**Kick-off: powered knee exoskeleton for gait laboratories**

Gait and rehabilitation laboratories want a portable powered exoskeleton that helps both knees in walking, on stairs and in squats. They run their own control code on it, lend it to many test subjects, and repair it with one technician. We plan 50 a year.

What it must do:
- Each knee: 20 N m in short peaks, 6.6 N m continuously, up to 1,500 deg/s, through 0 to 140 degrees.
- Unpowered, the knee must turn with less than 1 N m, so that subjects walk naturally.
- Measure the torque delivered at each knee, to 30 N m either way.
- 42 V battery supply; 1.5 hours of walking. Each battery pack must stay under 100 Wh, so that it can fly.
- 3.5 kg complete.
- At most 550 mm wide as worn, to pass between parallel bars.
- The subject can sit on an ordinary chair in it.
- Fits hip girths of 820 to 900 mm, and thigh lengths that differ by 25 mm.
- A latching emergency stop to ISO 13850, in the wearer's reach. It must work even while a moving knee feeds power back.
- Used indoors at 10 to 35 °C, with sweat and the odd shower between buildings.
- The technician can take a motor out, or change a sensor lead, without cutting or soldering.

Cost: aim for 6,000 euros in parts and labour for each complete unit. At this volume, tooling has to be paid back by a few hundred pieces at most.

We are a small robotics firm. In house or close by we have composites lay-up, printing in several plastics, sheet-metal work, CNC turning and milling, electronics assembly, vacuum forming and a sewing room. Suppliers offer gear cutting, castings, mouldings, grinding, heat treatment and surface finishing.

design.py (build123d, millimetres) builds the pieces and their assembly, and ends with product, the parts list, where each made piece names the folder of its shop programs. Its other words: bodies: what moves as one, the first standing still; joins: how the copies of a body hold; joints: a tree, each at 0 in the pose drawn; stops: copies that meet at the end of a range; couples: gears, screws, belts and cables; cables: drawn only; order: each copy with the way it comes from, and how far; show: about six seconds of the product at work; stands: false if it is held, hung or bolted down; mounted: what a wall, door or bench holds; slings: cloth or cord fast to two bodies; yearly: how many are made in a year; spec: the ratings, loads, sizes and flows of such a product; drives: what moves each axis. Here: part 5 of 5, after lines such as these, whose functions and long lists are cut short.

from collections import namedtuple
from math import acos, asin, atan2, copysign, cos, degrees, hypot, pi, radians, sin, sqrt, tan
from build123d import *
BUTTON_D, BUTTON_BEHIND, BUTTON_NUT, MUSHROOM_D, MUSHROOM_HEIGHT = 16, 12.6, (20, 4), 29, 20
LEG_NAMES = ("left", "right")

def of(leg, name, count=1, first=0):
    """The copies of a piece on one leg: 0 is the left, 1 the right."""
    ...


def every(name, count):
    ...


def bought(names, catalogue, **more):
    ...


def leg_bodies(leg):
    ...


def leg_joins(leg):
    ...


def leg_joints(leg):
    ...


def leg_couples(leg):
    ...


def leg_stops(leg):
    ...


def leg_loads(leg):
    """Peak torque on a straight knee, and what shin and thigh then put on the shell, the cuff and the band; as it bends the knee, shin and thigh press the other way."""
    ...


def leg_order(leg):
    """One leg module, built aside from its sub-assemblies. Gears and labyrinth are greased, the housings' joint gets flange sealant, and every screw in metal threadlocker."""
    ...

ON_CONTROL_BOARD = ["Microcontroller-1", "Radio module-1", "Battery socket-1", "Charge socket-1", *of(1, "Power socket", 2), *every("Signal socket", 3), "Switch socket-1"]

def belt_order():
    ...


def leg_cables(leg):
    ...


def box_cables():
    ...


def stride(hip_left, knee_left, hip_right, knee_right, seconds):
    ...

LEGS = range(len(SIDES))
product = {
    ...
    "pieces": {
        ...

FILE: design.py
        **bought("Buckle body, Buckle prong", "side-release buckle for 50 mm webbing", finish="black plastic", material="acetal (POM)", grams=16),
        **bought("D-ring", "welded D-ring 25 x 3", finish="chrome", material="stainless steel 304", grams=4.7),
        **bought("Thigh inertial sensor, Shank inertial sensor", "wireless inertial sensor module with its own protected cell, on a hook and loop pad", finish="#2458c8 plastic", material="ABS", grams=16),
        **bought("Battery pack", "lithium polymer pack 6S 22.2 V 1.3 Ah 30 A, with protecting and balancing board and thermistor", finish="#1f74e0 plastic", material="PVC", grams=215),
        **bought("Pack tape", "self-adhesive hook and loop tape 14 x 80", finish="black plastic", material="PA6", grams=2),
        **bought("Microcontroller", "Teensy 3.6 microcontroller module on headers, 5 V 0.5 W", finish="#1d5a34 plastic", material="FR4", grams=11),
        **bought("Radio module", "Bluetooth radio module 3.3 V 0.1 W", finish="#d8442c plastic", material="FR4", grams=2),
        **bought("Battery socket", "XT60PW-M board socket 60 V 30 A", finish="yellow plastic", material="PA6", grams=4), **bought("Battery plug", "XT60-F plug 60 V 30 A", finish="yellow plastic", material="PA6", grams=3.5),
        **bought("Power socket", "XT30PW(2+2) board socket 60 V 15 A", finish="black plastic", material="PA6", grams=1.8), **bought("Power plug", "XT30(2+2) plug with moulded grip 60 V 15 A", finish="black plastic", material="PA6", grams=3),
        **bought("Signal socket", "Micro-Fit 3.0 4-way side-entry socket 5 A", finish="black plastic", material="PA6", grams=0.9), **bought("Signal plug", "Micro-Fit 3.0 4-way latching plug 5 A", finish="black plastic", material="PA6", grams=0.9),
        **bought("Switch socket", "Micro-Fit 3.0 2-way side-entry socket 5 A", finish="black plastic", material="PA6", grams=0.6), **bought("Switch plug", "Micro-Fit 3.0 2-way latching plug 5 A", finish="black plastic", material="PA6", grams=0.5),
        **bought("Phase socket", "3-way pin header, 5.08 pitch, 15 A", finish="black plastic", material="PA6", grams=0.5), **bought("Phase plug", "3-way receptacle with locating pegs, 5.08 pitch, 15 A", finish="black plastic", material="PA6", grams=0.6),
        **bought("Charge socket", "board socket for a 5.5 x 2.1 barrel plug, 60 V 3 A", finish="black plastic", material="PA6", grams=2),
        **bought("Stop switch", "emergency stop button 16 mm, IP65, latching mushroom head, 2 NC contacts with potted terminals", finish="red plastic", material="PA6", grams=14,
                 threads=[{"male": True, "d": BUTTON_D, "pitch": 1, "from": [0, 0, 0], "to": [0, 0, -8]}]),
        **bought("Switch nut", "ring nut M16 x 1 of the stop button", finish="black plastic", material="PA6", grams=0.5,
                 threads=[{"male": False, "d": BUTTON_D, "pitch": 1, "from": [0, 0, 0], "to": [0, 0, -BUTTON_NUT[1]]}]),
        **bought("Lead clip", "P-clip for a 2 mm cable, M3", finish="stainless steel", material="stainless steel 304", grams=0.4),
        **bought("Power switch", "SWITCH rocker"), **bought("Switch boot", "silicone splash cap for a 21 x 15 rocker switch", finish="black rubber", material="silicone", grams=0.7, flexible=True),
        **bought("Bridge socket", "JST SH 4-way side-entry header 1 A", finish="white plastic", material="PA6", grams=0.1), **bought("Bridge plug", "JST SH 4-way plug 1 A", finish="white plastic", material="PA6", grams=0.05),
        **bought("Gauge potting", "neutral-cure silicone potting compound", finish="#e8e8e4 rubber", material="silicone", grams=5.5),
        **bought("Socket seal", "one-part polyurethane adhesive sealant", finish="#e8e8e4 rubber", material="rubber", grams=4.2),
        **bought("Cable tape", "adhesive PVC tape 32 x 0.5", finish="#dcdcd8 plastic", material="PVC", grams=2, flexible=True),
        **bought("Cable tie", "releasable cable tie 4.8 x 200, trimmed", finish="black plastic", material="PA6", grams=0.5, flexible=True),
    },
    "bodies": {"belt": ["Belt pad-1"], **leg_bodies(0), **leg_bodies(1)},  # the box and the swivels hang on webbing, and count as part of the belt
    "joins": [
        *leg_joins(0), *leg_joins(1), ["Belt webbing-1", "Belt pad-1", "sew"], ["Belt webbing-1", "Buckle body-1", "linked"], ["Belt webbing-1", "Buckle prong-1", "linked"],  # threaded through the ladder locks, which hold the girth
        *([strap, host, how] for strap in every("Box strap", 4) for host, how in (("Belt webbing-1", "sew"), ("Control box-1", "tie"))),  # looped round a bar of the box and closed on hook and loop tape
        *([insert, "Control box-1", "press"] for insert in every("Box insert", 9)),  # knurled and set with heat
        ["Lid gasket-1", "Control box-1", "glue"], *(["Socket seal-1", part, "glue"] for part in ("Control box-1", "Control board-1", "Charge socket-1", *of(1, "Power socket", 2), *every("Signal socket", 3))),
        ["Power switch-1", "Control box-1", "snap"], ["Stop pod-1", "Belt webbing-1", "sew"],
        *([f"Pack tape-{n}", host, "glue"] for n in (1, 2) for host in ("Control box-1", f"Battery pack-{n}")),  # one half on each; the pack pulls off between them
        *([part, "Control board-1", "solder"] for part in ON_CONTROL_BOARD),
        *([f"{kind} plug-{n + 1}", f"{kind} socket-{n + 1}", "press"] for kind, count in (("Battery", 1), ("Power", 4), ("Signal", 3), ("Switch", 1)) for n in range(count)),  # held by their sprung contacts or a latch, and pulled by hand
    ],
    "joints": [*leg_joints(0), *leg_joints(1)],
    "couples": [*leg_couples(0), *leg_couples(1)],
    "stops": [*leg_stops(0), *leg_stops(1)],
    "slings": [[f"Elastic strap {side}-1", "belt", f"{side} thigh"] for side in LEG_NAMES],
    "drives": [{"joint": f"{LEG_NAMES[leg]} knee", "by": [f"Stator-{leg + 1}", f"Magnet ring-{leg + 1}"], "rated": 6.6, "peak": 20, "speed": 1500, "brake": False} for leg in LEGS],
    # Rails
    #   Battery: two 6S packs in series, 42 V under load, 24 A peak; XT60 plug, then a 25 A 58 V fuse. A 47 uF 100 V capacitor damps the plugging, and a 54 V suppressor backs it up.
    #   Charging: 49.2 V 1 A through the barrel socket, a diode and a 2 A fuse. At 4.1 V a cell the packs keep a tenth of their room, 20 kJ, for what the knees return as they brake.
    #   Brake clamp: if the packs are cut off, a comparator switches 23.5 ohm across the bus from 53 V (120 W), and the controller fades the braking out.
    #   Motor rail, one for each leg: 42 V, 12 A peak, through transistors that the stop switch and the controller hold on; XT30(2+2) plugs, 6 mm lead (2 x 1.5 mm2 and a twisted pair).
    #   Logic in the box: through a 0.5 A fuse and the power switch, 5 V 0.6 A from a 100 V step-down converter, and 3.3 V 0.2 A from a regulator behind it.
    #   Logic in each actuator: 12 V 0.6 A for the gates from a 100 V step-down converter, and 3.3 V 0.1 A from a regulator behind it.
    # Loads and inputs
    #   Knee motor: three half bridges on its driver board, 14.9 A peak, with sixteen 10 uF ceramics for their 6 A of ripple; three 1.3 mm phase wires and a plug. It has no brake and no fan;
    #     the driver works the winding's heat out from the current and its own thermistor, and lowers the torque in time.
    #   Encoder: on the driver board, facing the rotor's magnet; no cable.
    #   Driver commands: CAN from the control board, on the twisted pair of the leg's lead.
    #   Torque sensor: a full bridge on 3.3 V, read by an instrumentation amplifier on the control board; 2 mm shielded high-flex lead, with a plug at each end.
    #     A broken signal core drives it past full scale. Its return runs through 47 ohm, whose 0.39 V fall to nothing if a supply core breaks. Either is a fault, and disarms both rails.
    #   Inertial sensors: their own cells, and radio to the control board; no cable.
    #   Stop switch: on the belt, with a 3 mm four-core lead to the box. Its two contacts each carry 33 mA, so that damp can't stand in for them; pressing it, or a broken lead, opens both.
    #     The first cuts both motor rails. The second silences the CAN transmitter, and a driver that has no command for 10 ms floats its bridge, whatever still feeds it.
    #     The controller reads both contacts and both rails, and doesn't arm if they disagree or a rail stays up, as with a shorted transistor.
    #   Power switch: two 1.4 mm wires to the control board; opening it cuts the logic, and with it both motor rails.
    "cables": [*leg_cables(0), *leg_cables(1), *box_cables()],
    "order": [*leg_order(0), *leg_order(1), *belt_order()],
    "show": [
        stride(25, 60, -10, 8, 0.6), stride(22, 5, -15, 35, 0.5), stride(-10, 8, 25, 60, 0.6), stride(-15, 35, 22, 5, 0.5), stride(25, 60, -10, 8, 0.6), stride(0, 0, 0, 0, 0.5),
        stride(60, 95, 60, 95, 1.2), stride(0, 0, 0, 0, 1),
        {"move": {"left shank hinge": 10, "right shank hinge": 10}, "seconds": 0.5}, {"move": {"left shank hinge": 0, "right shank hinge": 0}, "seconds": 0.5},
    ],
    "stands": False,
    "mounted": ["Belt pad-1"],  # the wearer's hips carry it, and the wearer's legs hold the cuffs and shells
    "spec": {"grams": 3500, "volts": 42, "run_hours": 1.5,
             "loads": [*leg_loads(0), *leg_loads(1)]},
}
